Hand-over note: telescopic handler for a building-materials hirer

The customer hires machines to small building sites. He wants a four-wheel rough-terrain lift truck with a telescopic boom, pallet forks and a closed cab. One driver collects pallets from a lorry, crosses mud and sets them on upper floors. We expect to sell 300 a year.

What it must do:
- Carry 3,000 kg at a 500 mm load centre, and set that load down 11 m up, close to the wall.
- Set down 1,250 kg 7.5 m ahead of the front tyres.
- Keep the pallet level within 3 degrees through the whole lift without the driver correcting it.
- Work upright on ground that falls 7 degrees sideways.
- Hold the load if a hose bursts.
- Let the driver change forks for another tool from his seat.

Limits:
- Length with forks 8.8 m, height 2.9 m, mass 10.5 t, all set by his transporter and site gates.
- Width 2.55 m for the road, mirrors apart.
- Turning radius over the outer tyres 4.5 m.

It must fit:
- His spare wheels: tyre 405/70-20, eight M20 x 1.5 studs on a 275 mm circle, 221 mm centre bore.
- Forks to ISO 2328 class 3, on a frame 508 mm high.

The cab needs roll-over protection to ISO 3471 and falling-object protection to ISO 3449. The machine stands outdoors all year and gets hosed down.

Cost aim: 55,000 euro ex works, with no more than 100,000 euro of special tooling for the whole machine.

# The design

**What the loads ask for**

Three load cases matter. The first is 3,000 kg (29.4 kN) with the boom in, when the machine drives. The second is the same load high up and close to the wall. The third is a lighter load far out, where tipping decides. For the frame I take a fourth, the moment of tipping, when the whole machine and its load stand on the front supports.

**Three boom sections, pivoted at the tail**

Reach and transport length pull against each other. For a load 7.5 m ahead of the tyres, the pin that carries the fork carrier must stand about 11.45 m from the boom pivot. Two sections with a 2.1 m overlap would each be about 6.6 m long, and the machine about 9 m. That misses 8.8 m, and a shorter overlap only loads the wear pads harder. Three sections with two strokes of 3,150 mm give 8.3 m of reach in a machine 7.9 m long.

The pivot is 1,765 mm above ground at the very tail, so the boom lies low beside the cab. A central cab under the boom loses: a roof guard at 2.58 m plus a 420 mm deep boom is already 3.0 m.

The sections are 340 x 420, 286 x 366 and 232 x 312 mm outside, with 10 mm walls. That leaves 17 mm between neighbours for 16 mm nylon pads, so 1 mm of play. Take 2,500 kg on a level boom, fully out. The middle section sees 24.5 kN x 7.9 m = 194 kNm at the outer mouth. Its modulus is 1.31 million mm³, so the load alone gives 148 MPa. The two mouth pads carry about 122 kN, or 6 MPa on the nylon.

I choose S355, the steel of the frame, over a dearer high-strength grade. The price is local bending of the walls at the pads, so the load chart allows no more than 2,500 kg with the boom fully out below 60 degrees. The driver must keep to it, as the limiter senses only the load on the rear axle. The limiter must also measure boom angle, length and lift pressure, and stop the boom at the chart's edge. Its length sensor, whose cable has to follow both strokes, has still to be set out.

Each section is two pressed channels, seam welded along the middle of top and bottom. The pads run beside the seams. The inside bend radius is 15 mm, one and a half thicknesses.

**Lifting, and keeping the pallet level**

One 150 mm cylinder lifts the boom. With the boom down its lever about the pivot is 0.90 m, so the load needs 29.4 x 6.82 / 0.90 = 223 kN, or 126 bar, before the boom's own weight. The relief valve is set at 270 bar.

A 140 mm tilt cylinder stands in the boom head and turns the carrier through a rocker and link, over 124 degrees. To keep the forks level I add a 70 mm cylinder between frame and boom. It exchanges oil with the tilt cylinder as the boom rises, so the driver has nothing to correct.

The pins at the base of the tilt cylinder and in the rocker's pivot are 60 mm thick. At relief pressure the base takes 416 kN. Taken as hinged at the head plates, 123.5 mm from its middle, the pin sees 208 kN x 81.5 mm = 17 kNm on 21,200 mm³. That is about 800 MPa in bending, past its steel's yield of 650. The rocker's pivot takes up to 440 kN from cylinder and link together, and its pin sees as much. Both pins must be thicker, with bosses, rocker tube, bushes and cylinder eye to suit.

The fork frame hooks over two 50 mm bars. A double-ended cylinder then pushes a 30 mm pin through each lower eye. Drawn back 70 mm, the pins would end just flush with the side of the gap in which the hook plates hang. They draw back 75 and stand 5 mm clear, so a tool can be dropped from the seat.

Between their stop screws the forks would stay in place on the bars by weight and friction alone. So a spring latch in each upper hook drops a 10 mm pin into notches in the upper bar, 60 mm apart.

**Standing on bad ground**

Levelling with the front stabilisers alone is tempting. Their last 5 degrees of swing push a foot down about 55 mm, and over feet 2.17 m apart that corrects only 1.5 degrees. So two cylinders tilt the frame on the front axle, 8 degrees each way, and the rear axle rocks freely to its stops. The stabilisers then only have to resist tipping.

Front steering alone turns in about 6.1 m, so both axles steer, 43.2 degrees at the inner wheel and 32.5 at the outer. The stabiliser feet fold up just ahead of the steered tyres.

**Frame**

Two 25 mm plates stand 600 mm apart, joined by cross plates and a box beam. They are weakest over the front axle, where 235 mm of depth remains. If the machine with oil, fuel and driver and 3 t all stand on the feet, that is 124 kN, 0.95 m ahead. Each plate sees 59 kNm on 230,000 mm³, or 255 MPa against a yield of 345, without counting the cross plate between them. A load off centre puts more on one plate, which has still to be worked out.

The counterweight is three slabs, 590 x 460 x 150 mm, about 950 kg together. They hang behind the rear axle, where each kilogram counts most against tipping.

**Making 300 a year**

The tooling limit decides several processes. A cast counterweight needs a pattern, so the slabs are flame-cut. Mudguards are vacuum-formed on single-sided tools. Most of the frame, boom, tanks and cab is laser-cut plate in stock thicknesses, bent where needed and MAG welded. Tubes are sawn or bent. The rims are spun halves welded back to back, which needs one form.

The forks justify forging dies: 600 a year, 120 x 45 mm, in 42CrMo4, with edges leaning 7 degrees for the die. Pins are turned from the same steel, hardened and zinc plated. They run in bronze bushes at the boom, stabiliser leg, rocker, link and carrier pivots. Bosses are bored before welding, which saves a large boring mill but asks for careful jigs.

I buy the engine, pumps, axles, gearbox, cylinders, valves, tyres, glass, seat and lamps.

**Putting it together**

The frame is welded first, then takes the counterweight, gearbox, propeller shafts and axles. Levelling cylinders, engine bay and oil tank follow, then stabilisers and wheels. The boom sections are nested on the bench with their pads and cylinders, and the whole boom is lowered between the towers and pinned. The finished cab goes on next, and the fuel tank after it. Tilt linkage, carrier, fork frame and forks come last.

**Check against the brief**

The model below doesn't have the changes that I still ask for: the limiter's sensors, a larger lift cylinder or a shorter load chart, longer stabiliser legs, class 3 bars and hooks, a stronger cab mounting, thicker head pins, a door seal and a wiper. All of them hold up its release.

- 3,000 kg at 500 mm: to be tested. I estimate tipping at 6,000 kg with the boom in.
- 11 m lift: the height is met, 12.7 m to the top of the blades; the load up there is to be tested. The full 3,000 kg goes up there only above 60 degrees of boom angle.
- 1,250 kg at 7.5 m: the reach is met at 8.3 m; the load is to be tested, estimated at 1,490 kg at full reach.
- Pallet level within 3 degrees: to be tested, estimated at 2.4.
- 7 degrees of side slope: met on the wheels, 8. Missed on the stabilisers: the lower foot reaches the ground only up to about 3 degrees and needs packing beyond that. The legs must reach 1,085 x tan 7 degrees = 133 mm down to touch, not 55, and further to bear. With the leg folded, the cylinder's pins stand 595 mm apart and its 444 mm stroke leaves no room for more, so legs, pins and cylinders have to be set out anew, clear of the steered tyres.
- Load held after a hose burst: to be tested. The driven load-carrying cylinders have holding valves.
- Tool change from the seat: to be tested, with the drawn-back pins 5 mm clear of the gap. It serves only tools without their own hydraulics.
- Length 7.9 m of 8.8, height 2.58 m of 2.9 over the roof guard, width 2.41 m of 2.55 over the head lamps: met.
- Mass: met, 9.1 t before oil and fuel, 9.5 t with them, against 10.5 t.
- Turning radius: met by geometry, 3.9 m of 4.5.
- Wheels: met; eight M20 x 1.5 studs on 275 mm, and a 220.5 mm spigot for the 221 mm bore.
- ISO 2328 class 3: the 508 mm height is met, the bar profile missed. Apart from the latch notches the bars have plain edges, so standard forks need their hooks and latches checked. Both bars need the class 3 profile, and the forks hooks to match.
- ISO 3471: missed by estimate, and to be tested. I estimate that the cab outriggers bear 57 kN sideways against 54.5 kN required at 9.1 t. Oil, fuel and driver add 0.25 + 0.18 + 0.08 t, so 6 x 9.6 = 57.6 kN is required. The outriggers need a thicker wall, and so do the cab's two floor beams. With the hoops 750 mm apart and the bolts 105 mm inside them, each beam sees 57.6 / 2 x 1.54 m x 105 / 750 = 6.2 kNm at a bolt, and bears about 4 beside the 27 mm hole. All this has to be worked out with the welds and the cab's posts.
- ISO 3449: to be tested.
- Outdoors and hosed down: missed at the cab door, which shuts without a seal and can let water in. It needs a rubber seal, with hinges and latch set out to suit. The windscreen needs a wiper.
- Cost and tooling: not costed. Flame-cut slabs, vacuum-formed guards, S355 boom sections and bought axles serve them. Before release, parts and labour must be summed against 55,000 euro, and dies, forms and moulds against 100,000.

Two narrow margins stay open too. At the edge of the load chart the lift cylinder needs an estimated 267 of its 270 bar. It needs a larger bore, or the chart must end sooner. The feet clear the steered tyres by an estimated 17 mm. Their swing has to be drawn at full lock, with mud on the tyres, and the legs moved forward if they touch.

design.py (build123d, millimetres) builds the pieces and their assembly, and ends with product, the parts list, where each made piece names the folder of its shop programs. Its other words: bodies: what moves as one, the first standing still; joins: how the copies of a body hold; joints: a tree, each at 0 in the pose drawn; flexible: thin and springy; stops: copies that meet at the end of a range; loops: pins that close a linkage; rolls: how it runs on the floor; cables: drawn only; order: each copy with the way it comes from, and how far; show: about six seconds of the product at work; along: threaded on before the wire is fixed; carries: the load of its use; yearly: how many are made in a year; spec: the ratings, loads, sizes and flows of such a product. Part 1 of 4:

FILE: design.py
"""Telescopic handler, 3 t and 13 m. The forks point to -x, the cab stands on the -y side."""

import re
from functools import cache
from math import acos, atan2, cos, degrees, dist, hypot, pi, radians, sin, tan

from build123d import *


X, Y, Z = Vector(1, 0, 0), Vector(0, 1, 0), Vector(0, 0, 1)
SIDES = (-1, 1)  # left, right

# Wheels: tyre 405/70-20, rim 13 x 20, ISO 4107 fixing with 8 studs M20 x 1.5
TYRE_R, TYRE_W, LUG_DEPTH, LUGS = 538, 405, 35, 18
SEAT_R, RIM_W, RIM_T, RIM_BORE = 256.5, 330, 5, 221
STUDS, STUD_CIRCLE, STUD_D, STUD_L = 8, 275, 20, 35
RIM = [(RIM_BORE / 2, 0), (195, 0, 20), (222, 55, 20), (SEAT_R, 75, 15), (SEAT_R, RIM_W / 2, 10), (282, RIM_W / 2, 12), (284, 183)]
VALVE_HOLE, VALVE_SEAT = 11.5, 19  # for a TR413 snap-in valve, along the rim's shoulder
CARCASS = [(SEAT_R, RIM_W / 2 - 10), (SEAT_R + 10, RIM_W / 2), (290, RIM_W / 2), (370, TYRE_W / 2 + 3, 150), (495, 186, 50), (TYRE_R - LUG_DEPTH, 60)]
TREAD = [(420, 170), (470, 199), (TYRE_R - 18, 194), (TYRE_R - 4, 110), (TYRE_R, 40)]
LUG = [(-125, -8), (-20, 105, 200), (35, 215), (150, 215), (50, 75, 200), (-70, -22)]  # round the tread, across it

# Axles: +x of each points to the middle of the machine
FRONT_X, WHEELBASE, AXLE_Z, WHEEL_Y, KINGPIN_Y = 50, 3100, TYRE_R, 950, 760
REAR_X, MID_X = FRONT_X + WHEELBASE, FRONT_X + WHEELBASE / 2
BEAM_W, BEAM_H, ROCK = 150, 160, 8
TRUNNION_D, SUPPORT_X, SUPPORT_T = 90, 270, 60
SUPPORT_FOOT, SUPPORT_BOLTS = (170, 180, 25), [(x, y) for x in (-55, 55) for y in (-60, 60)]
RAM_X, RAM_Z, RAM_END, RAM_TRAVEL, RAM_SET = 160, 125, 400, 95, 70
STEER_ARM = (165, 40)  # behind and inside the kingpin
TIE_L = hypot(STEER_ARM[0] - RAM_X, KINGPIN_Y - STEER_ARM[1] - RAM_END)
SPLINE_D, SPLINE_END, SPLINE_L, SHAFT_D = 45, 380, 60, 55
ANCHOR_T, ANCHOR_BOLTS = 20, [(x, y) for x in (-87, 87) for y in (440, 510)]
LEVEL_EYE, LEVEL_BASE = (545, 160), (520, 1180)  # on the axle, on the chassis

# Chassis
FRAME_IN, FRAME_T, PLATE_T = 300, 25, 20
FRAME_OUT = FRAME_IN + FRAME_T
NOSE_X, NOSE_SEAM, NOSE_TOP, TAIL_X, BELLY_Z, RAIL_Z = -850, 225, 720, 4600, 465, 985
NECK_Z, ARCH_R = 1030, 180  # over the front axle
BRIDGE_Z, BRIDGE_T, BRIDGE_L = 795, 30, 720
PIVOT, TIE_AT = (4300, 1765), (4530, 1720)
LIFT_BASE, LEVELLER_BASE = (3720, 915), (3400, 885)
CROSS_BEAM, CROSS_TOP = 200, 790
SUPPORT_W, SUPPORT_H, SUPPORT_BORE = 146, BRIDGE_Z - SUPPORT_FOOT[2] - AXLE_Z, TRUNNION_D + 10
BUMP_Z = AXLE_Z + FRAME_OUT * tan(radians(ROCK)) + BEAM_H / 2 / cos(radians(ROCK))
SIDE_PLATE = [
    (NOSE_X, BELLY_Z), (-360, BELLY_Z, 60), (150, BRIDGE_Z, 100), (300, BRIDGE_Z, ARCH_R), (460, BELLY_Z, 100),
    (2600, BELLY_Z, 100), (2820, BRIDGE_Z, 100), (REAR_X - 70, BRIDGE_Z, 20), (REAR_X - 50, BUMP_Z, 10), (REAR_X + 50, BUMP_Z, 10),
    (REAR_X + 70, BRIDGE_Z, 20), (3400, BRIDGE_Z, 100), (3600, 520, 100), (TAIL_X, 520), (TAIL_X, 1300, 500), (4640, 1855, 110),
    (3980, 1850, 500), (2250, RAIL_Z, 300), (900, RAIL_Z, 300), (450, NECK_Z, 300), (100, NECK_Z, 300),
    (-380, 925, 100), (-620, NOSE_TOP, 60), (NOSE_X, NOSE_TOP)]
DECK = [(NOSE_X, 700), (-620, 700, 28), (-460, BRIDGE_Z + BRIDGE_T, 28), (FRONT_X - BRIDGE_L / 2, BRIDGE_Z + BRIDGE_T)]
HOSE_PORT, HOSE_PORT_D, CAB_PORT, CAB_PORT_Y, PORT_D = (2150, 740), 180, (1100, 865), 280, 100
WEIGHT_Z, WEIGHT_H, WEIGHT_T, WEIGHTS, WEIGHT_BOLTS = 760, 460, 150, 3, [(-180, 100), (180, 100)]
OUTRIGGER, OUTRIGGER_W, OUTRIGGER_T, OUTRIGGER_L, MOUNT_H = 80, 160, 12, 745, 15  # they carry the cab in a roll-over

# Stabilisers: points of a leg are outward and upward from its pivot
LEG_PIVOT, LEG_BASE_Z, LEG_W, LEG_T, LEG_GAP, LEG_SWING = (425, 435), 742, 160, 15, 170, 95  # the feet meet the ground at 90 degrees and then raise the nose by 55
LEG_X = NOSE_X + LEG_GAP / 2
FOOT_PIN, LEG_EYE, HEEL = (350, 660), (275, 835), (408, 560, 15)
FOOT_L, FOOT_W, FOOT_T, FOOT_LIP, FOOT_ROCK = 450, 360, 10, 55, 19  # the feet swing past the steered tyres
SOLE = LEG_PIVOT[1] - FOOT_PIN[0]

# Boom: lengths run from the pivot, heights from the axis of the sections
DROOP, AXIS_DROP, LIFT, STROKE = 1.5, 290, (-0.9, 72), 3150
WALL, CORNER, RAKE, COLLAR_T, COLLAR_W = 10, 25, 18, 20, 32
SLANT = tan(radians(RAKE))
OUTER, MIDDLE, INNER = (340, 420, -5297, 170), (286, 366, -5475, 0), (232, 312, -5580, -250)  # width, height, mouth, tail
COLLAR_BACK, COLLAR_PITCH = 25, 200
PAD_L, PAD_W, PAD_T, PAD_PITCH, PAD_MOUTH, PAD_TAIL, INSERT = 200, 50, 16, 100, 125, 110, (16, 12, 12)
RAM_OFFSET, BLOCK_L, BLOCK_PITCH = 80, 150, 100
FIRST_EYE, FIRST_BLOCK, SECOND_EYE, SECOND_BLOCK = 100, -160, -80, -520
HOSE_BEND, HOSE_Z = -620, (-15, 110, 131)  # the three runs of the hoses to the head
HOSE_LOOP = HOSE_BEND - STROKE - 150
LIFT_EYE, LIFT_GAP, LUG_T, SADDLE_T = (-2500, -310), 182, 25, 15
LEVELLER_EYE = (-570, -50)  # from the pivot; it keeps the forks level within 2.5 degrees
BOOM_TUBE_D, BOOM_TUBE_L, BOOM_PIN_D, BOOM_BUSH_D, BOOM_BUSH_L, TOWER_BOSS_D = 110, 2 * FRAME_IN - 2, 70, 80, 100, 120
CLEVIS_GAP, CLEVIS_T = 82, 20
CLEVIS_Y, CLEVIS_W = (CLEVIS_GAP + CLEVIS_T) / 2, CLEVIS_GAP + 2 * CLEVIS_T
LEVELLER_Y = OUTER[0] / 2 + CLEVIS_W / 2
DOUBLER = [(-4790, CORNER - OUTER[1] / 2, 40), (-4660, 75, 200), (-4225, 75, 40), (-4110, OUTER[1] / 2 - CORNER)]
DOUBLER_SLOTS, SLOT_L, SLOT_W = [(-4805, 92), (-4895, -115)], 180, 70
LIFTING_EYE, LASHING_EYE, LASHING_Y = (-5080, 268), (-5465, -295), 105

# Boom head and tool linkage: points are measured from the carrier pin
TIP = (-6010, -880)
HEAD_T, HEAD_W, COVER_T, HEAD_TOP = 15, 310, 10, INNER[1] / 2 - TIP[1]
HEAD_FRONT = [(190, HEAD_TOP, 24), (115, 470, 34), (-5, 135)]
HEAD_REAR = [(555, HEAD_TOP), (334, 355, 24), (150, 120)]
TILT_BASE, ROCKER_PIVOT = (292, 958), (82, 160)
TILT_EYE, ROCKER_END, LINK_EYE = (273, 67), (273, -156), (-20, -220)
TILT, LINK_T, LINK_R = (-112, 12), 80, 46
HOUSING_D, BUSH_D, BUSH_L, HOUSING_L, TIP_TUBE_L, BOSS_L, TOWER_BOSS_L, CROSS_HOLE = 90, 60, 75, 168, 290, 75, 60, 16
BOSS_END = HOUSING_L / 2 + 1 + BOSS_L
HEAD_PIN_D, ROCKER_BUSH_D = 60, 70  # at the tilt cylinder's base and the rocker's pivot

# Carrier, fork frame and forks, from the carrier pin
CARRIER_FRONT, CARRIER_BACK, CARRIER_LOW, CARRIER_TOP, CARRIER_W = -153, -73, -233, -53, 800
HOOK_BAR_D, HOOK_Y, HOOK_T, TOWER_T, TOWER_GAP = 50, 370, 25, 15, 30
HOOK_BAR, LOCK = (CARRIER_FRONT + HOOK_BAR_D / 2, 207), (-193, -108)
LOCK_D, LOCK_BOSS_L, LOCK_PIN_L, LOCK_TRAVEL, LOCK_SCREWS = 30, 25, 135, 75, [(-150, -60), (150, -60)]
LOCK_ROOT = CARRIER_W / 2 + LOCK_BOSS_L - LOCK_PIN_L
BAR_BACK, BAR_T, BAR_H, BAR_L, BAR_TOP, FRAME_H = -268, 30, 140, 1100, 227, 508  # ISO 2328 class 3 height; edges without its profile
STOP_Y, STOP_DROP = (-535, -45, 45, 535), 10
LATCH_X, LATCH_D, LATCH_LIFT, NOTCH_W, NOTCH_DEPTH, NOTCHES = 16, 20, 12, 12, 12, range(120, 481, 60)  # the forks' latches and their notches in the upper bar
FORK_Y, FORK_W, FORK_T, FORK_L, FORK_H, HEEL_R = 360, 120, 45, 1250, 565, 55
TAPER_L, TIP_T, TIP_W, FORK_DRAFT, FORK_HOOK_W = 620, 12, 55, 7, 60
BLADE_Z, FORK_TIP = BAR_TOP - FRAME_H, -FORK_T - FORK_L

# Cab: the centre line of each side hoop, clockwise from the sill
CAB_Y, CAB_IN, POST, POST_T, POST_R, SKIN_T, GLASS_T, SHEET_T = -745, 690, 60, 4, 8, 6, 5, 3
SILL_Z, ROOF_Z, SILL_X, PILLAR_X = 925, 2460, 1050, 1590
HOOP = [(SILL_X, SILL_Z), (835, SILL_Z, 180), (515, 1240, 180), (575, 1850, 2500), (825, ROOF_Z, 180),
        (1985, ROOF_Z, 180), (2245, 1270, 180), (2035, SILL_Z, 180), (SILL_X + CAB_IN, SILL_Z)]
CAB_SIDE, ROOF_TOP, FLOOR_Z = CAB_Y - CAB_IN / 2 - POST, ROOF_Z + POST / 2 + SHEET_T, SILL_Z + POST / 2 + SHEET_T
COWL_Z, HEADER_Z, REAR_HEADER_Z, REAR_RAIL_Z, ROOF_BAR_X = 1355, 2325, 2300, 1580, 1420
FLOOR_BEAMS, CAB_BOLT_Y, SLEEVE = (950, 1780), 270, (26.9, 18.9)
BELT, BELT_ANGLE, BELT_BAR, DOOR_EDGE, DOOR_GAP = (600, 1355), 10, 37, 1575, 4  # the seam of the door below the belt
DOOR_WINDOW, QUARTER_WINDOW, SKYLIGHT = (400, 1490), (1665, 2400), (1185, 370, 600)
RIB, RIBS, RIB_PITCH, RIB_T, RIB_H, GUARD_RODS = [(812, 2400), (840, 2548, 110), (1405, 2548, 30), (1425, 2470)], 8, 98, 12, 30, (1020, 1230)
HINGE_X, HINGE_Y, HINGE_Z, HINGE_SCREWS, DOOR_SWING = DOOR_EDGE + DOOR_GAP / 2, CAB_SIDE - SKIN_T - 10, (1150, 2150), (50, 20), 180
STRIKER_Z, LATCH_REACH, LATCH_SCREWS, LATCH_TURN, DOOR_HOLDER = 1130, 110, [(-40, -50), (40, -50)], 80, (2080, 1300)
MIRROR_X, MIRROR_ROD, MIRROR_ARM = 640, 16, [(CAB_SIDE, 2040), (-1215, 2040, 35), (-1315, 2150, 35), (-1360, 2470)]
DASH_Z, DASH_KNEE, DASH_T, COLUMN_TILT, DASH_SLOPE, COLUMN_L = 1545, 690, 4, 30, 160, 250
COLUMN_SCREWS, POD, POD_SCREWS = [(x, y) for x in (-45, 45) for y in (-60, 60)], (625, 230), (-85, 85)
SEAT_X, SEAT_Z, SEAT_SCREWS = 1715, 1260, [(x, y) for x in (-160, 160) for y in (-190, 190)]
CONSOLE, JOYSTICK_SCREWS, JOYSTICK_THROW = (1400, 295, 1325), (-55, 55), 20
PEDALS, PEDAL_SCREWS = [(1130, 20), (1130, 145)], (-40, 40)  # brake, accelerator
HAT_T, UNIT_BASE = 5, 14  # the units in the cab are screwed from below into their tapped bases

# Tanks, step and engine bay
BODY_Y, TANK_T, TANK_BACK_T, FUEL_Y, FUEL_X, FUEL_TOP = 1150, 3, 6, 1000, 820, 770
TANK_LEAN = tan(radians(32))
FUEL_END, OIL_X, OIL_L, OIL_KNEE, OIL_END, OIL_TOP = 1785, 1800, 340, 2295, 2675, 1490
FUEL_BOLTS, OIL_EAR_Z = [(x, 810) for x in (1250, 1440, 1630)], 850
OIL_BOLTS = [(OIL_X + x + (z - BELLY_Z) * TANK_LEAN, z) for x, z in [*[(OIL_L + 60, z) for z in (560, 780, 1000)], (-40, OIL_EAR_Z)]]  # three behind the tank, one ahead of it
DRAINS, DRAIN_D = [(FUEL_END - 100, 0, BELLY_Z), (OIL_X + OIL_L / 2, 0, BELLY_Z)], 28  # in the floors of the fuel and oil tanks
FUEL_FILLER, OIL_FILLER, FILLER_D = (200, 715), (2480, 150), 60
SUCTION, RETURN, PICKUP = (2185, 720, 38), (2110, 770, 25), (CAB_PORT[0], 270, 20)  # place and hole
STEP_Z, STEP_TOP, GUARD_TOP = 520, 755, 880
BAY_X, BAY_L, BAY_T, BAY_TOP, BONNET_TOP, BONNET_T, GRILLE_T = 1590, 1620, 8, 800, 1330, 2, 4
BAY_FLOOR, BONNET_SCREWS = BELLY_Z + BAY_T, [(x, BAY_TOP - 25) for x in (-650, 0, 650)]
ENGINE, ENGINE_FEET, CRANK_Z, FLYWHEEL_X, PUMP_BOLTS = (1500, 735), [(x, y) for x in (-260, 260) for y in (-230, 230)], 250, 440, (-73, 73)
COOLER, COOLER_FEET, VALVE, VALVE_FEET = (920, 735), [(0, -250), (0, 250)], (2150, 470), [(-110, 0), (110, 0)]
EXHAUST, STARTER, FILTER, FILTER_FEET = (150, 250), (400, 250), (1500, 420), [(-70, 0), (70, 0)]
ISOLATOR_AT, ISOLATOR_SCREWS = (1895, 640), (-40, 40)
BATTERY, BATTERY_SIZE, STRAP_W, STRAP_SCREWS = (2130, 1020), (330, 175, 200), 40, (-200, 200)
TERMINALS = [(side * 130, -60, BATTERY_SIZE[2] + 18) for side in SIDES]

# Mudguards and lamps
GUARD_W, GUARD_Y, STAY_T, STAY_W = 520, 885, 8, 200
FRONT_GUARD = (330, 1380, 4.2, [(-690, -115), (-665, -70, 80), (-280, 0, 1200), (125, 0, 20), (135, -115)])  # x, z, wall, side view
REAR_GUARD = (2820, 1485, 3.5, [(-135, -180), (-120, 0, 20), (260, 0, 200), (420, -80, 150), (460, -180)])
STAY = [(FRAME_OUT, -500), (FRAME_OUT, -195, 24), (660, -195, 16), (660, 0, 24), (1090, 0)]
GUARD_SCREWS = [(x, y) for x in (-60, 60) for y in (-130, 130)]
GUARD_WASHER = (24, 8.4, 2)  # ISO 7093 M8
LAMPS, LAMP_Y, LAMP_RISE, LAMP_DROP, ARM_D, ARM_WALL, ARM_R = [(-400, 1485), (-460, 1345)], 1120, 245, 55, 40, 4, 80  # the right lamp stands lower
TAIL_ARM, TAIL_ARM_T, TAIL_LAMP, TAIL_LAMP_SCREWS = (4400, 390, 1005), 12, (680, -45), (-60, 60)

# Fits and standard parts
PIN_PLAY, PRESS, SLIP, WELD_FIT, VENT = 0.3, 0.09, 0.5, 0.2, 8
HEXAGON = {6: (10, 4, 5.2), 8: (13, 5.3, 6.8), 10: (16, 6.4, 8.4), 12: (18, 7.5, 10.8), 16: (24, 10, 14.8), 20: (30, 12.5, 18), 24: (36, 15, 21.5)}  # across flats, head, nut
PITCH = {6: 1, 8: 1.25, 10: 1.5, 12: 1.75, 16: 2, 20: 2.5, 24: 3}
CIRCLIP = {40: (37.5, 1.75), 50: (47, 2), 70: (67, 2.5)}  # DIN 471: groove, thickness
ABOVE, BELOW = (Align.CENTER, Align.CENTER, Align.MIN), (Align.CENTER, Align.CENTER, Align.MAX)


# ---------------------------------------------------------------- places

def xz(point, y=0):
    return Vector(point[0], y, point[1])


def along(point, way, x_dir=None):
    """A place whose z axis points that way."""
    return Location(Plane(point, x_dir=x_dir, z_dir=way))


def spot(place, point, y=0):
    return (place * Pos(xz(point, y))).position


def aimed(base, eye, across):
    """The places of a cylinder's barrel and rod, with their pins along `across`."""
    way = (eye - base).normalized()
    return [along(end, way, across.cross(way)) for end in (base, eye)]


def elbow(a, ra, b, rb, hand):
    """The point ra from a and rb from b."""
    d = dist(a, b)
    turn = atan2(b[1] - a[1], b[0] - a[0]) + hand * acos((ra**2 + d**2 - rb**2) / (2 * ra * d))
    return a[0] + ra * cos(turn), a[1] + ra * sin(turn)


def swung(point, angle, about=(0, 0)):
    x, y, a = point[0] - about[0], point[1] - about[1], radians(angle)
    return about[0] + x * cos(a) - y * sin(a), about[1] + x * sin(a) + y * cos(a)


def bearing(a, b):
    return degrees(atan2(b[1] - a[1], b[0] - a[0]))


def on_hoop(k, z):
    """The point at height z on the hoop's straight k."""
    (x0, z0, *_), (x1, z1, *_) = HOOP[k:k + 2]
    return x0 + (x1 - x0) * (z - z0) / (z1 - z0), z


def leaning(x, z):
    return x + (z - BELLY_Z) * TANK_LEAN, z


def boom_at(lift):
    return Location(xz(PIVOT), (0, lift - DROOP, 0)) * Pos(0, 0, -AXIS_DROP)


def tilt_length(tilt):
    link_eye = swung(LINK_EYE, -DROOP - tilt)
    end = elbow(ROCKER_PIVOT, dist(ROCKER_PIVOT, ROCKER_END), link_eye, LINK_L, 1)
    return dist(TILT_BASE, swung(TILT_EYE, bearing(ROCKER_PIVOT, end) - bearing(ROCKER_PIVOT, ROCKER_END), ROCKER_PIVOT))


def lift_length(lift):
    return (spot(boom_at(lift), LIFT_EYE) - xz(LIFT_BASE)).length


def leveller_length(lift):
    return (xz(PIVOT) + xz(swung(LEVELLER_EYE, DROOP - lift)) - xz(LEVELLER_BASE)).length


def leg_length(swing):
    return dist((0, LEG_BASE_Z - LEG_PIVOT[1]), swung(LEG_EYE, -swing))


def level_length(rock):
    return dist((LEVEL_BASE[0], LEVEL_BASE[1] - AXLE_Z), swung(LEVEL_EYE, rock))


def steering(side, shift):
    """A knuckle's angle and the two ends of its tie rod, with the ram shifted."""
    kingpin, ram_end = (0, side * KINGPIN_Y), (RAM_X, side * RAM_END + shift)
    arm_end = elbow(kingpin, hypot(*STEER_ARM), ram_end, TIE_L, side)
    return bearing(kingpin, arm_end) - bearing((0, 0), (STEER_ARM[0], -side * STEER_ARM[1])), ram_end, arm_end


def pad_places(section, x, rake, inner):
    """Six pads on a section's outer faces, z pointing out; those on top and bottom lie next to the webs of the inner of two sections."""
    w, h, y = section[0] / 2, section[1] / 2, inner[0] / 2 - CORNER - PAD_W / 2
    return [*[along((x + k * rake * h, side * y, k * h), k * Z, X) for k in SIDES for side in SIDES], *[along((x, side * w, 0), side * Y, X) for side in SIDES]]


def mouth_pads(section, inner):
    return [pad * along((0, 0, -WALL), -Z, X) for pad in pad_places(section, section[2] + PAD_MOUTH, SLANT, inner)]


def tail_pads(section):
    return pad_places(section, section[3] - PAD_TAIL, 0, section)


def radial(r, z=0):
    """A place on a round face, pointing out along x."""
    return along((r, 0, z), X)


BOOM = boom_at(0)
HEAD = BOOM * Pos(xz(TIP))
CARRIER = Pos(HEAD.position)
LINK_L = dist(swung(LINK_EYE, -DROOP), ROCKER_END)
AXLES = [(Pos(FRONT_X, 0, AXLE_Z), RAM_SET), (Pos(REAR_X, 0, AXLE_Z) * Rot(0, 0, 180), -RAM_SET)]
HANDS = [Rot(0, 0, 180), Rot(0, 0, 0)]  # turn a right-hand place to the left, or leave it
LEGS = [Pos(LEG_X, 0, 0) * hand * Pos(0, *LEG_PIVOT) for hand in HANDS]
CORNERS = [(axle, side, *steering(side, shift)) for axle, shift in AXLES for side in SIDES]
KNUCKLES = [axle * Pos(0, side * KINGPIN_Y, 0) * Rot(0, 0, angle) for axle, side, angle, *_ in CORNERS]
WHEELS = [knuckle * Pos(0, side * (WHEEL_Y - KINGPIN_Y), 0) * Rot(-side * 90, 0, 0) for knuckle, side in zip(KNUCKLES, SIDES * 2)]
STUD_PLACES = [swung((STUD_CIRCLE / 2, 0), 360 * k / STUDS) for k in range(STUDS)]
BRIDGE_BOLTS = [(k * SUPPORT_X + x, y) for k in SIDES for x, y in SUPPORT_BOLTS]
GEARBOX_BOLTS, GEARBOX_TOP = BRIDGE_BOLTS[2:6], BRIDGE_Z - AXLE_Z
TYRE_VALVE = Rot(0, 0, 180 / STUDS) * Pos(xz(RIM[2])) * Rot(0, -bearing(RIM[2], RIM[3]), 0) * Pos(VALVE_SEAT, 0, 0)

LINK_NIPPLES, SUPPORT_NIPPLE = [along((x, LINK_R, 0), Y) for x in (0, LINK_L)], along((0, SUPPORT_W / 2, 0), Y)
ISOLATOR = along(xz(ISOLATOR_AT, BODY_Y - BONNET_T - BAY_T), Y, X)
LAMP_SCREW, MIRROR_SCREW = along((ARM_D / 2 + 10, 0, -LAMP_DROP - 18), X), along((0, MIRROR_ROD / 2 + 10, 60), Y)
CAB = Pos(0, CAB_Y, 0)
STRIKER = Pos(xz(on_hoop(1, STRIKER_Z), CAB_SIDE)) * Rot(0, 90 - bearing(HOOP[1], HOOP[2]), 0) * Pos(POST / 2, 0, 0)
LATCH = STRIKER * Pos(LATCH_REACH, 0, 0)
DASH = [on_hoop(2, COWL_Z + POST / 2), (*on_hoop(2, DASH_Z), 8), (DASH_KNEE, DASH_Z, 8), (*swung((DASH_KNEE + DASH_SLOPE, DASH_Z), -COLUMN_TILT, (DASH_KNEE, DASH_Z)), 8)]
DASH += [(DASH[-1][0], DASH[0][1])]
COLUMN = Pos(DASH_KNEE, 0, DASH_Z) * Rot(0, COLUMN_TILT, 0) * Pos(DASH_SLOPE / 2, 0, 0)

# Hydraulic cylinders: bore, outside, rod, pin, widths of the two eyes, bare rod when shut, least and greatest length
LIFT_RAM = (150, 175, 90, 70, LIFT_GAP - 2, LIFT_GAP - 2, 300, *map(lift_length, LIFT))
LEVELLER = (70, 80, 40, 40, CLEVIS_GAP - 2, CLEVIS_GAP - 2, 70, *map(leveller_length, LIFT))
TILT_RAM = (140, 160, 80, 50, HOUSING_L, CLEVIS_GAP - 1, 180, *map(tilt_length, TILT))
TILT_BARREL = (*TILT_RAM[:3], HEAD_PIN_D, *TILT_RAM[4:])  # its base pin is thicker than the rod's

LEG_RAM = (90, 105, 50, 50, LEG_GAP - 2, LEG_W - 2 * LEG_T - 2, 45, *map(leg_length, (0, LEG_SWING)))
LEVEL_RAM = (70, 80, 40, 40, CLEVIS_GAP - 2, CLEVIS_GAP - 2, 75, *map(level_length, (ROCK, -ROCK)))
PISTON_L, GLAND_L, VALVE_AT = 25, 35, 0.42


# ---------------------------------------------------------------- outlines and families of pieces

def path(corners, close=False):
    """A line through corners; a third number rounds that corner."""
    radii = [c[2] if len(c) > 2 else 0 for c in corners]
    with BuildLine() as line:
        FilletPolyline(*[c[:2] for c in corners], radius=radii if close else radii[1:-1], close=close)
    return line.wire()


def outline(corners):
    with BuildSketch() as sketch:
        make_face(path(corners, close=True).edges())
    return sketch.sketch


def wrap(*discs):
    """The outline that runs anticlockwise round discs (x, y, r); r = 0 is a corner, a negative r a hollow."""
    ends = []
    for a, b in zip(discs, discs[1:] + discs[:1]):
        turn = bearing(a, b) - degrees(acos((a[2] - b[2]) / dist(a[:2], b[:2])))
        ends.append([swung((x + r, y), turn, (x, y)) for x, y, r in (a, b)] + [turn])
    with BuildSketch() as sketch:
        with BuildLine():
            for k, (x, y, r) in enumerate(discs):
                (_, come, before), (go, reach, after) = ends[k - 1], ends[k]
                Line(go, reach)
                if r:
                    sweep_by = (after - before) % 360 - 360 * (r < 0)
                    ThreePointArc(come, swung(come, sweep_by / 2, (x, y)), go)
        make_face()
    return sketch.sketch


def oblong(x0, y0, x1, y1, r=0):
    return outline([(x0, y0, r), (x1, y0, r), (x1, y1, r), (x0, y1, r)])


def band(corners, thick, side=Side.RIGHT, gap=0):
    """A strip of that thickness beside a line."""
    line = path(corners)
    if gap:
        inside, outside = [line.offset_2d(by, side=side, closed=False) for by in (gap, gap + thick)]
        ends = [Line(a, min(outside @ 0, outside @ 1, key=lambda b: (b - a).length)) for a in (inside @ 0, inside @ 1)]
        return Face(Wire([*inside.edges(), *outside.edges(), *ends]))
    return Face(line.offset_2d(thick, side=side))


def plate(plane, thick, shape, holes=(), less=()):
    """A shape drawn out to both sides of a plane, with round holes (x, y, d) and other openings."""
    with BuildPart() as part:
        with BuildSketch(plane.offset(-thick / 2)):
            add(shape)
            for opening in less:
                add(opening, mode=Mode.SUBTRACT)
            for x, y, d in holes:
                with Locations((x, y)):
                    Circle(d / 2, mode=Mode.SUBTRACT)
        extrude(amount=thick, dir=plane.z_dir)
    return part.part


def drilled(body, places, d, depth):
    with BuildPart() as part:
        add(body)
        with Locations(*places):
            Cylinder(d / 2, 2 * depth, mode=Mode.SUBTRACT)
    return part.part


def mirrored(half):
    return [*half, *[(x, -y, *radius) for x, y, *radius in half[::-1]]]


def sized(points, d):
    return [(x, y, d) for x, y in points]


def hollow(w, h, wall, r, length, plane=Plane.XZ):
    """A length of rectangular hollow section."""
    return plate(plane, length, oblong(-w / 2, -h / 2, w / 2, h / 2, r), less=[oblong(wall - w / 2, wall - h / 2, w / 2 - wall, h / 2 - wall, r - wall)])


def turned(corners):
    """A profile (r, z) turned about z."""
    with BuildPart() as part:
        with BuildSketch(Plane.XZ):
            add(outline(corners))
        revolve(axis=Axis.Z)
    return part.part


def ring(outside, bore, length, edge=1):
    with BuildPart() as part:
        with BuildSketch():
            Circle(outside / 2)
            Circle(bore / 2, mode=Mode.SUBTRACT)
        extrude(amount=length)
        if edge:
            chamfer(part.edges().filter_by(GeomType.CIRCLE).group_by(SortBy.RADIUS)[-1], edge)
    return part.part


def housing(outside, seat, length, deep):  # bored before it is welded in, not line-bored after
    """A tube with a seat for a bush at each end; the room between them is filled with grease."""
    with BuildPart() as part:
        with BuildSketch(Plane.XY.offset(-length / 2)):
            Circle(outside / 2)
            Circle(seat / 2 - 2, mode=Mode.SUBTRACT)
        extrude(amount=length)
        with Locations((0, 0, (length - deep) / 2), (0, 0, (deep - length) / 2)):
            Cylinder(seat / 2, deep, mode=Mode.SUBTRACT)
    return drilled(part.part, [radial(outside / 2)], 6, 25)


def greased_bush(seat, bore, length):
    return drilled(ring(seat + PRESS, bore, length), [radial(seat / 2, length / 2)], 5, 10)


def grommet(d, wall):
    r = d / 2
    return turned([(r - 4, 3), (r + 5, 3), (r + 5, 0), (r, 0), (r, -wall), (r + 2, -wall), (r, -wall - 3), (r - 4, -wall - 3)])


def headed_pin(d, grip, head=6, collar=6):
    """The head stands on z = 0; the groove takes a DIN 471 circlip."""
    (groove, clip), r = CIRCLIP[d], (d - PIN_PLAY) / 2
    start = -grip - SLIP
    return turned([(0, head), (d / 2 + collar - 1, head), (d / 2 + collar, head - 1), (d / 2 + collar, 0), (r, 0), (r, start), (groove / 2, start),
                   (groove / 2, start - clip - 0.15), (r, start - clip - 0.15), (r, start - clip - 4), (r - 2, start - clip - 6), (0, start - clip - 6)])


def bolted_pin(d, length):
    with BuildPart() as part:
        Cylinder((d - PIN_PLAY) / 2, length)
        chamfer(part.edges().filter_by(GeomType.CIRCLE), 2)
        with Locations(along((0, 0, length / 2 - CROSS_HOLE), X)):
            Cylinder(6.5, d, mode=Mode.SUBTRACT)
    return part.part


def bent(corners, plane, section):
    """A tube or bar bent along a line."""
    line = plane * path(corners)
    with BuildPart() as part:
        with BuildSketch(Plane(line @ 0, x_dir=plane.z_dir, z_dir=line % 0)):
            add(section)
        sweep(path=line)
    return part.part


@cache
def bolt(d, length):
    flats, head, _ = HEXAGON[d]
    with BuildPart() as part:
        with BuildSketch():
            RegularPolygon(flats / 2, 6, major_radius=False)
        extrude(amount=head)
        Cylinder(d / 2, length, align=BELOW)
    return part.part


@cache
def nut(d):
    flats, _, high = HEXAGON[d]
    with BuildPart() as part:
        with BuildSketch():
            RegularPolygon(flats / 2, 6, major_radius=False)
            Circle(d / 2, mode=Mode.SUBTRACT)
        extrude(amount=high)
    return part.part


@cache
def lock_nut(d):
    flats, _, high = HEXAGON[d]
    return nut(d) + turned([(d / 2, high), (0.47 * flats, high), (0.4 * flats, high + 0.3 * d), (d / 2, high + 0.3 * d)])


def make_grease_nipple():  # DIN 71412 A M6
    with BuildPart() as part:
        with BuildSketch():
            RegularPolygon(3.5, 6, major_radius=False)
        extrude(amount=3)
        add(turned([(0, -5.5), (3, -5.5), (3, 3), (2.4, 6), (3.25, 8), (2, 10), (0, 10)]))
    return part.part


@cache
def circlip(d):
    groove, thick = CIRCLIP[d]
    with BuildPart() as part:
        with BuildSketch():
            Circle(d / 2 + 4)
            Circle(groove / 2, mode=Mode.SUBTRACT)
            Rectangle(d, 4, align=(Align.MIN, Align.CENTER), mode=Mode.SUBTRACT)
        extrude(amount=-thick)
    return part.part


# ---------------------------------------------------------------- chassis

def make_side_plate():
    pins = [(*PIVOT, TOWER_BOSS_D + WELD_FIT), (*LIFT_BASE, 110), (*LEVELLER_BASE, 56)]
    return plate(Plane.XZ, FRAME_T, outline(SIDE_PLATE), [*pins, (*HOSE_PORT, HOSE_PORT_D), (*CAB_PORT, PORT_D), *sized(FUEL_BOLTS + OIL_BOLTS, 16)])


def make_nose_plate():
    with BuildSketch() as shape:
        add(oblong(-NOSE_SEAM, 400, NOSE_SEAM, NOSE_TOP))
        with Locations((0, 490 - 900)):
            Circle(900, mode=Mode.SUBTRACT)
    return plate(Plane.YZ, PLATE_T, shape.sketch)


def make_bulkhead():  # ties the two stabiliser ears together
    return plate(Plane.YZ, PLATE_T, oblong(-FRAME_IN, BELLY_Z + 30, FRAME_IN, DECK[0][1] - 12))


def leg_plate(*inner_edge):
    """The two pins of a stabiliser pass through this."""
    pins = [LEG_PIVOT, (LEG_PIVOT[0], LEG_BASE_Z)]
    return plate(Plane.YZ, PLATE_T, wrap(*[(*pin, 68) for pin in pins], *inner_edge), sized(pins, 50))


def make_nose_wing():
    return leg_plate((295, NOSE_TOP + 20, -20), (NOSE_SEAM, NOSE_TOP, 0), (NOSE_SEAM, 461, 0), (215, 250, -205))


def make_stabiliser_ear():
    return leg_plate((FRAME_OUT, NOSE_TOP, 0), (FRAME_OUT, BELLY_Z, 0))


def make_deck():
    return plate(Plane.XZ, 2 * FRAME_IN, band(DECK, 8))


def make_bridge():
    return plate(Plane.XY, BRIDGE_T, oblong(-BRIDGE_L / 2, -FRAME_IN, BRIDGE_L / 2, FRAME_IN), sized(BRIDGE_BOLTS, 22))


def make_cross_beam():
    return drilled(hollow(CROSS_BEAM, CROSS_BEAM, 10, 20, 2 * FRAME_IN), [(0, 0, -CROSS_BEAM / 2)], VENT, 15)


def make_lift_base_lug():  # it is welded all round the cross beam
    half, middle = (CROSS_BEAM + WELD_FIT) / 2, CROSS_TOP - CROSS_BEAM / 2 - LIFT_BASE[1]
    corners = [(x * (CROSS_BEAM / 2 + 10), middle + z * (CROSS_BEAM / 2 + 10), 30) for x, z in ((-1, 1), (-1, -1), (1, -1), (1, 1))]
    return plate(Plane.XZ, LUG_T, wrap((0, 0, 75), *corners), [(0, 0, 70)], [oblong(-half, middle - half, half, middle + half, 20)])


def make_leveller_lug():
    foot = BRIDGE_Z + BRIDGE_T - LEVELLER_BASE[1]
    return plate(Plane.XZ, CLEVIS_T, wrap((0, 0, 45), (-80, foot, 0), (80, foot, 0)), [(0, 0, 40)])


def make_tail_plate():
    return plate(Plane.YZ, PLATE_T, oblong(-FRAME_IN, -WEIGHT_H / 2, FRAME_IN, WEIGHT_H / 2), sized(WEIGHT_BOLTS, 26))


def make_tower_tie():
    return drilled(ring(100, 84, 2 * FRAME_IN, edge=0), [along((0, -50, FRAME_IN), Y)], VENT, 15)


def pin_boss(outside, bore, length):
    return drilled(ring(outside, bore, length, edge=2), [along((0, 0, length - CROSS_HOLE), X)], 13, outside)


def make_tower_boss():
    return pin_boss(TOWER_BOSS_D, BOOM_PIN_D, TOWER_BOSS_L)


def make_counterweight():
    return plate(Plane.YZ, WEIGHT_T, oblong(5 - FRAME_IN, -WEIGHT_H / 2, FRAME_IN - 5, WEIGHT_H / 2, 30), sized(WEIGHT_BOLTS, 25))


def make_outrigger():
    bolts = [(0, CAB_Y + side * CAB_BOLT_Y + FRAME_OUT + OUTRIGGER_L / 2, 0) for side in SIDES]
    return drilled(hollow(OUTRIGGER_W, OUTRIGGER, OUTRIGGER_T, 2 * OUTRIGGER_T, OUTRIGGER_L), bolts, 17.5, OUTRIGGER)


def make_level_bracket():
    return plate(Plane.YZ, CLEVIS_T, wrap((*LEVEL_BASE, 48), (FRAME_OUT, RAIL_Z + 10, 0), (FRAME_OUT, 810, 0)), [(*LEVEL_BASE, 40)])


def make_mudguard_stay():
    return drilled(plate(Plane.YZ, STAY_W, band(STAY, STAY_T)), [(x, GUARD_Y + y, 0) for x, y in GUARD_SCREWS], 8, 20)


def lamp_line(lamp_z):
    y, z = FRAME_OUT + ARM_D / 2, lamp_z - LAMP_RISE
    return [(y, 760), (y, z, ARM_R), (LAMP_Y, z, ARM_R), (LAMP_Y, lamp_z - LAMP_DROP)]


def lamp_arm(lamp_z):
    with BuildSketch() as tube:
        Circle(ARM_D / 2)
        Circle(ARM_D / 2 - ARM_WALL, mode=Mode.SUBTRACT)
    return bent(lamp_line(lamp_z), Plane.YZ, tube.sketch)


def make_left_lamp_arm():
    return lamp_arm(LAMPS[0][1])


def make_right_lamp_arm():
    return lamp_arm(LAMPS[1][1])


def make_tail_arm_ear():
    root = FRAME_OUT - TAIL_ARM[1]
    return plate(Plane.YZ, FRAME_T, wrap((0, 0, 55), (root, 60, 0), (root, -60, 0)), [(0, 0, 24)])


def make_tail_arm():
    lamp = [(TAIL_LAMP[0] + y, TAIL_LAMP[1], 8) for y in TAIL_LAMP_SCREWS]
    return plate(Plane.YZ, TAIL_ARM_T, wrap((0, 0, 55), (760, -100, 15), (760, 5, 15)), [(0, 0, 25), *lamp])


def mudguard_inside(profile, skirt=0):
    """It has this side view, which a skirt continues downward; z = 0 lies on the stay."""
    drop = profile[0][1]
    first, last = [(x + (x - above[0]) * skirt / (above[1] - z), z - skirt) for (x, z), above in (profile[:2], profile[:-3:-1])]
    with BuildPart() as part:
        add(plate(Plane.XZ, GUARD_W, outline([first, *profile[1:-1], last])))
        draft(part.faces().filter_by(Axis.Y), Plane.XY.offset(drop), 4)
        fillet([edge for edge in part.edges() if abs(edge.center().Y) > GUARD_W / 4 and edge.center().Z > drop + 1], 15)
    return part.part


def mudguard(wall, profile):
    inside = mudguard_inside(profile)
    with BuildPart() as part:
        add(inside)
        offset(amount=wall, openings=part.faces().sort_by(Axis.Z)[0], kind=Kind.INTERSECTION)
        with Locations(*GUARD_SCREWS):
            Cylinder(4.5, 20, mode=Mode.SUBTRACT)
    return part.part


def make_front_mudguard():
    return mudguard(*FRONT_GUARD[2:])


def make_rear_mudguard():
    return mudguard(*REAR_GUARD[2:])


def make_head_lamp():
    with BuildPart() as part:
        with Locations(along((-50, 0, 0), -X)):
            add(turned([(0, 0), (62, 0, 10), (86, 55, 40), (86, 90), (80, 90), (80, 115, 6), (66, 115), (66, 104), (0, 104)]))
        with Locations((0, 0, -5)):
            add(plate(Plane.XZ, 100, outline([(-70, -58), (50, -45, 10), (50, 45, 10), (-70, 58)])))
        with Locations((0, 0, -LAMP_DROP - 30)):
            Cylinder(ARM_D / 2 + 6, 45, align=ABOVE)
            Cylinder(ARM_D / 2, 30, align=ABOVE, mode=Mode.SUBTRACT)
        with Locations(LAMP_SCREW):
            Cylinder(3, 12, align=BELOW, mode=Mode.SUBTRACT)
    return part.part


def make_lamp_lens():
    return turned([(0, 0), (66, 0), (66, 6), (30, 14, 150), (0, 14)])


def make_tail_lamp():
    with BuildPart() as part:
        add(plate(Plane.XY.offset(3), 6, oblong(-75, -45, 75, 45, 10), [(x, 0, 9) for x in TAIL_LAMP_SCREWS]))
        add(plate(Plane.XY.offset(25), 50, oblong(-45, -45, 45, 45, 10)))
    return part.part


# ---------------------------------------------------------------- axles and wheels

def splined(length):
    with BuildPart() as part:
        with BuildSketch():
            RegularPolygon(SPLINE_D / 2, 6, major_radius=False)
        extrude(amount=-length)
    return part.part


def drive_shaft(play=0):
    """A shaft from the gear inside a unit to its splines."""
    r, gear = SHAFT_D / 2 + play, 20 + play
    return turned([(0, -gear), (r + 20, -gear), (r + 20, gear), (r, gear), (r, SPLINE_END - SPLINE_L), (0, SPLINE_END - SPLINE_L)])


def make_pinion():
    return drive_shaft() + Pos(0, 0, SPLINE_END) * splined(SPLINE_L)


def make_gearbox_shaft():
    return make_pinion() + Rot(180, 0, 0) * make_pinion()


def make_axle():
    barrel = RAM_END - RAM_TRAVEL - 25
    with BuildPart() as part:
        add(plate(Plane.XZ, 2 * KINGPIN_Y, oblong(-BEAM_W / 2, -BEAM_H / 2, BEAM_W / 2, BEAM_H / 2, 15)))
        with Locations(*[(0, side * KINGPIN_Y, 0) for side in SIDES]):
            Cylinder(BEAM_W / 2 + 1, BEAM_H + 2)
            Cylinder(25, BEAM_H + 100)
        with Locations(along((0, 0, 0), Y)):
            add(turned([(0, -250), (100, -250), (125, -150), (145, -150), (145, 150), (125, 150), (100, 250), (0, 250)]))
        with Locations(along((0, 0, 0), X)):
            Cylinder(85, 2 * SUPPORT_X - SUPPORT_T - 1)
            Cylinder((TRUNNION_D - PIN_PLAY) / 2, 2 * SUPPORT_X + SUPPORT_T)
            add(drive_shaft(0.1), mode=Mode.SUBTRACT)
        with Locations((RAM_X - 20, 0, RAM_Z - 40)):
            Box(90, 200, 70)
        with Locations(along((RAM_X, 0, RAM_Z), Y)):
            Cylinder(45, 2 * barrel)
            Cylinder(22.6, 2 * barrel, mode=Mode.SUBTRACT)
    return part.part


def make_steering_ram():
    with BuildPart() as part:
        Cylinder(22.5, 2 * RAM_END, rotation=(90, 0, 0))
        with Locations(*[(0, side * RAM_END, 0) for side in SIDES]):
            Box(50, 50, 50)
            Cylinder(10.1, 50, mode=Mode.SUBTRACT)
    return part.part


def make_tie_rod():
    with BuildPart() as part:
        with Locations((TIE_L / 2, 0, 40)):
            Cylinder(13, TIE_L, rotation=(0, 90, 0))
        with Locations((0, 0, 0), (TIE_L, 0, 0)):
            add(turned([(0, -35), (16, -35), (16, -25.2), (10, -25.2), (10, 25.2), (22, 25.2), (22, 56, 8), (0, 56)]))
    return part.part


def knuckle(side):
    arm, reach = (STEER_ARM[0], -side * STEER_ARM[1]), WHEEL_Y - KINGPIN_Y
    with BuildPart() as part:
        with Locations(along((0, 0, 0), side * Y)):
            add(turned([(0, 90), (150, 90), (150, 130), (100, reach - 36), (50, reach - 36), (50, reach + 50), (70, reach + 50), (70, reach + 70), (0, reach + 70)]))
        for level in SIDES:
            add(plate(Plane.XY.offset(level * (BEAM_H / 2 + 31.2)), 60, wrap((0, 0, 62), (0, side * 75, 50))))
        add(plate(Plane.XY.offset(RAM_Z), 50, wrap((0, 0, 45), (*arm, 26)), [(*arm, 20.2)]))
        Cylinder(25.1, BEAM_H + 100.4, mode=Mode.SUBTRACT)
    return part.part


def make_left_knuckle():
    return knuckle(-1)


def make_right_knuckle():
    return knuckle(1)

def make_hub():
    with BuildPart() as part:
        add(turned([(50.1, -35.8), (165, -35.8), (165, -RIM_T), (RIM_BORE / 2 - 0.25, -RIM_T), (RIM_BORE / 2 - 0.25, 135, 20), (0, 135),
                    (0, 70.2), (70.1, 70.2), (70.1, 49.8), (50.1, 49.8)]))
        with Locations(*[(x, y, -RIM_T) for x, y in STUD_PLACES]):
            Cylinder(STUD_D / 2, STUD_L, align=ABOVE)
    return part.part


def make_rim_half():
    with BuildPart() as part:
        with BuildSketch(Plane.XZ):
            add(band(RIM, RIM_T, Side.LEFT))
        revolve(axis=Axis.Z)
        with Locations(*STUD_PLACES):
            Cylinder(11, 4 * RIM_T, mode=Mode.SUBTRACT)
        with Locations(TYRE_VALVE):
            Cylinder(VALVE_HOLE / 2, 3 * RIM_T, mode=Mode.SUBTRACT)
    return part.part


def make_tyre_valve():  # one on each side, as the wheel is reversible
    r = VALVE_HOLE / 2
    return turned([(0, -4), (9, -4), (9, 0), (r, 0), (r, RIM_T), (7, RIM_T + 1), (4, 25), (4, 38), (0, 38)])


def make_tyre():
    tread, plans = turned(mirrored(TREAD)), [outline([(y, side * z, *radius) for y, z, *radius in LUG]) for side in SIDES]
    lugs = [plate(Plane.YZ.rotated((0, 0, 180 * k / LUGS)).offset(TYRE_R), 400, plans[k % 2]) & tread for k in range(2 * LUGS)]
    with BuildPart() as part:
        add(turned(mirrored(CARCASS)))
        add(lugs)
    return part.part


def make_axle_support():
    half = SUPPORT_W / 2
    return drilled(plate(Plane.YZ, SUPPORT_T, wrap((0, 0, half), (half, SUPPORT_H, 0), (-half, SUPPORT_H, 0)), [(0, 0, SUPPORT_BORE)]), [SUPPORT_NIPPLE], 6, 30)


def make_support_foot():
    length, width, thick = SUPPORT_FOOT
    return plate(Plane.XY.offset(thick / 2), thick, oblong(-length / 2, -width / 2, length / 2, width / 2, 15), sized(SUPPORT_BOLTS, 20))


def make_trunnion_bush():
    return greased_bush(SUPPORT_BORE, TRUNNION_D, SUPPORT_T)


def make_anchor_plate():
    return plate(Plane.XY, ANCHOR_T, oblong(-118, 405, 118, 590, 15), sized(ANCHOR_BOLTS, 22))


def make_anchor_lug():
    foot = BEAM_H / 2 + ANCHOR_T
    return plate(Plane.YZ, CLEVIS_T, wrap((*LEVEL_EYE, 45), (420, foot + 20, 0), (420, foot, 0), (580, foot, 0)), [(*LEVEL_EYE, 40)])

def make_gearbox():  # with its hydraulic motor
    top = GEARBOX_TOP
    with BuildPart() as part:
        add(plate(Plane.YZ, 260, wrap((0, 0, 120), (0, top - 110, 105))))
        with Locations((0, 0, top)):
            Box(2 * SUPPORT_X - 50, SUPPORT_FOOT[1], 45, align=BELOW)
        with Locations(along((130, 0, 135), X)):
            Cylinder(70, 220, align=ABOVE)
        with Locations(*[along((0, 0, 0), side * X) for side in SIDES]):
            add(drive_shaft(0.1), mode=Mode.SUBTRACT)
        with Locations(*[(x, y, top) for x, y in GEARBOX_BOLTS]):
            Cylinder(10, 90, mode=Mode.SUBTRACT)
    return part.part


def make_propeller_shaft():
    end = WHEELBASE / 4 - SPLINE_END + SPLINE_L
    with BuildPart() as part:
        add(turned(mirrored([(0, end), (36, end), (36, end - 65), (52, end - 75), (52, end - 150), (35, end - 170)])))
        with Locations((0, 0, end), (0, 0, SPLINE_L - end)):
            add(splined(SPLINE_L), mode=Mode.SUBTRACT)
    return part.part


# ---------------------------------------------------------------- hydraulic cylinders

def valve_length(barrel_length):
    return 190 if barrel_length > 400 else 90


def barrel(bore, outside, rod, pin, base_w, eye_w, neck, least, most):
    """The base pin lies along y at the origin; the block on its side has the ports and, on a cylinder that holds a load, its holding valve."""
    end = least - neck
    with BuildPart() as part:
        Cylinder(pin / 2 + 15, base_w, rotation=(90, 0, 0))
        with Locations((0, 0, pin / 2 + 4)):
            Cylinder(outside / 2, end - pin / 2 - 4, align=ABOVE)
        with Locations((outside / 2, 0, VALVE_AT * end)):
            Box(70, 60, valve_length(end))
        with Locations((0, 0, end - GLAND_L)):
            Cylinder(bore / 2, most - least + PISTON_L, align=BELOW, mode=Mode.SUBTRACT)
            Cylinder(rod / 2 + 0.05, GLAND_L, align=ABOVE, mode=Mode.SUBTRACT)
        Cylinder(pin / 2, base_w, rotation=(90, 0, 0), mode=Mode.SUBTRACT)
    return part.part


def piston_rod(bore, outside, rod, pin, base_w, eye_w, neck, least, most):
    """The eye lies along y at the origin."""
    length = neck + GLAND_L + most - least
    with BuildPart() as part:
        Cylinder(pin / 2 + 16, eye_w, rotation=(90, 0, 0))
        Cylinder(rod / 2, length, align=BELOW)
        with Locations((0, 0, -length)):
            Cylinder(bore / 2 - 0.05, PISTON_L, align=BELOW)
        Cylinder(pin / 2, eye_w, rotation=(90, 0, 0), mode=Mode.SUBTRACT)
    return part.part


def extension_barrel(section):
    """The gland block at the origin is bolted between the section's webs."""
    with BuildPart() as part:
        Box(96, section[0] - 2 * WALL, BLOCK_L)
        Cylinder(52.5, STROKE + BLOCK_L / 2 + PISTON_L + 30, align=BELOW)
        with Locations((0, 0, -BLOCK_L / 2)):
            Cylinder(45, STROKE + PISTON_L, align=BELOW, mode=Mode.SUBTRACT)
        Cylinder(35.05, BLOCK_L, mode=Mode.SUBTRACT)
        with Locations(*[along((0, y * (section[0] / 2 - WALL), z * BLOCK_PITCH / 2), Y) for y in SIDES for z in SIDES]):
            Cylinder(10, 80, mode=Mode.SUBTRACT)
    return part.part


def extension_rod(section, reach):
    return piston_rod(90, 105, 70, 40, 0, section[0] - 2 * WALL - 2, reach + BLOCK_L / 2 - GLAND_L, 0, STROKE)


def make_lock_cylinder():
    end, back = LOCK_ROOT - LOCK_TRAVEL, CARRIER_FRONT - LOCK[0]
    with BuildPart() as part:
        Cylinder(30, 2 * end, rotation=(90, 0, 0))
        add(plate(Plane.YZ.offset(back - 5.5), 11, oblong(-180, -80, 180, 10, 10), sized(LOCK_SCREWS, 11)))
        for side in SIDES:
            with Locations(along((0, side * (end - 30), 0), side * Y)):
                Cylinder(20, LOCK_TRAVEL + 20, align=BELOW, mode=Mode.SUBTRACT)
                Cylinder(12.55, 30, align=ABOVE, mode=Mode.SUBTRACT)
    return part.part


def make_lock_rod():
    back = -LOCK_TRAVEL - 30
    return turned([(0, back - 20), (19.95, back - 20), (19.95, back), (12.5, back), (12.5, 0), (6, 0), (6, 18), (0, 18)])


# ---------------------------------------------------------------- stabilisers

def make_leg_plate():
    shape = wrap((0, 0, 62), HEEL, (*FOOT_PIN, 55), (*LEG_EYE, 50), (-370, 717, -600))
    return plate(Plane.YZ, LEG_T, shape, [(0, 0, HOUSING_D + WELD_FIT), *sized([FOOT_PIN, LEG_EYE], 50)])


def make_leg_web():
    return plate(Plane.XY, 10, oblong(LEG_T - LEG_W / 2, 70, LEG_W / 2 - LEG_T, 570))


def make_pivot_tube():
    return housing(HOUSING_D, BUSH_D, HOUSING_L, BUSH_L)


def make_bush():
    return ring(BUSH_D + PRESS, 50, BUSH_L)


def make_foot():
    lip, end = SOLE - FOOT_LIP, FOOT_L / 2
    return plate(Plane.YZ, FOOT_W, band([(lip, end), (SOLE, end, 32), (SOLE, -end, 32), (lip, -end)], FOOT_T))


def make_foot_lug():
    return plate(Plane.YZ, LEG_T, wrap((0, 0, 48), (SOLE - FOOT_T, -110, 0), (SOLE - FOOT_T, 110, 0)), [(0, 0, 50)])


def make_stabiliser_pin():
    return headed_pin(50, LEG_GAP + 2 * PLATE_T, head=20, collar=12)


def make_foot_pin():
    return headed_pin(50, LEG_W)


def make_clevis_pin():
    return headed_pin(40, CLEVIS_W)


# ---------------------------------------------------------------- boom

def channel(section, side, pads, holes=()):
    """One pressed half of a section; the two halves are seam welded along top and bottom."""
    w, h, mouth, tail = section
    flat = h / 2 - CORNER
    with BuildPart() as part:
        with Locations(((mouth + tail) / 2, 0, 0)):
            add(hollow(w, h, WALL, CORNER, tail - mouth + h, Plane.YZ))
        with BuildSketch(Plane.XZ):
            Polygon((tail, -h), (tail, h), (mouth + flat * SLANT, h), (mouth + flat * SLANT, flat), (mouth - flat * SLANT, -flat), (mouth - flat * SLANT, -h), align=None)
            for x, z, d in holes:
                with Locations((x, z)):
                    Circle(d / 2, mode=Mode.SUBTRACT)
        extrude(amount=w, dir=side * Y, mode=Mode.INTERSECT)
        with Locations(*[pad * Pos(k * PAD_PITCH / 2, 0, 0) for pad in pads for k in SIDES]):
            Cylinder(6.75, 4 * WALL, mode=Mode.SUBTRACT)
    return part.part


def block_bolts(x, z):
    return [(x + k * BLOCK_PITCH / 2, z) for k in SIDES]


def outer_channel(side):
    return channel(OUTER, side, mouth_pads(OUTER, MIDDLE), [(FIRST_EYE, RAM_OFFSET, 40)])


def middle_channel(side):
    return channel(MIDDLE, side, mouth_pads(MIDDLE, INNER) + tail_pads(MIDDLE), [(SECOND_EYE, -RAM_OFFSET, 40), *sized(block_bolts(FIRST_BLOCK, RAM_OFFSET), 21)])


def inner_channel(side):
    """The notch in the bottom clears the tilt cylinder's valve."""
    notch = plate(Plane.XY.offset(-INNER[1] / 2), 4 * WALL, oblong(INNER[2] - 100, -70, INNER[2] + 25, 72, 20))
    return channel(INNER, side, tail_pads(INNER), sized(block_bolts(SECOND_BLOCK, -RAM_OFFSET), 21)) - notch


def make_outer_left():
    return outer_channel(-1)


def make_outer_right():
    return outer_channel(1)


def make_middle_left():
    return middle_channel(-1)


def make_middle_right():
    return middle_channel(1)


def make_inner_left():
    return inner_channel(-1)


def make_inner_right():
    return inner_channel(1)


def collar(section):
    w, h = section[0] / 2 + WELD_FIT / 2, (section[1] / cos(radians(RAKE)) + COLLAR_T * SLANT + WELD_FIT) / 2
    return plate(Plane.YZ, COLLAR_T, oblong(-w - COLLAR_W, -h - COLLAR_W, w + COLLAR_W, h + COLLAR_W, CORNER + COLLAR_W), less=[oblong(-w, -h, w, h, CORNER)])


def make_outer_collar():
    return collar(OUTER)


def make_middle_collar():
    return collar(MIDDLE)


def doubler(side):
    w, h, mouth, _ = OUTER
    front, flat = mouth + COLLAR_BACK + COLLAR_PITCH + 22, h / 2 - CORNER
    shape = [(front - flat * SLANT, -flat), *DOUBLER, (DOUBLER[-1][0], h), (front + flat * SLANT, h), (front + flat * SLANT, flat)]
    with BuildPart() as part:
        with Locations((front, 0, 0)):
            add(plate(Plane.YZ, 2400, band([(side * w / 2, -h / 2), (side * w / 2, h / 2, CORNER), (side * 90, h / 2)], WALL, Side.RIGHT if side > 0 else Side.LEFT)))
        with BuildSketch(Plane.XZ):
            add(outline(shape))
            with Locations(*DOUBLER_SLOTS):
                SlotOverall(SLOT_L, SLOT_W, mode=Mode.SUBTRACT)
        extrude(amount=w, both=True, mode=Mode.INTERSECT)
    return part.part


def make_left_doubler():
    return doubler(-1)


def make_right_doubler():
    return doubler(1)


def make_lifting_eye():
    foot = OUTER[1] / 2 - LIFTING_EYE[1]
    return plate(Plane.XZ, 20, wrap((0, 0, 58), (-85, foot, 0), (60, foot, 0)), [(0, 0, 56)])
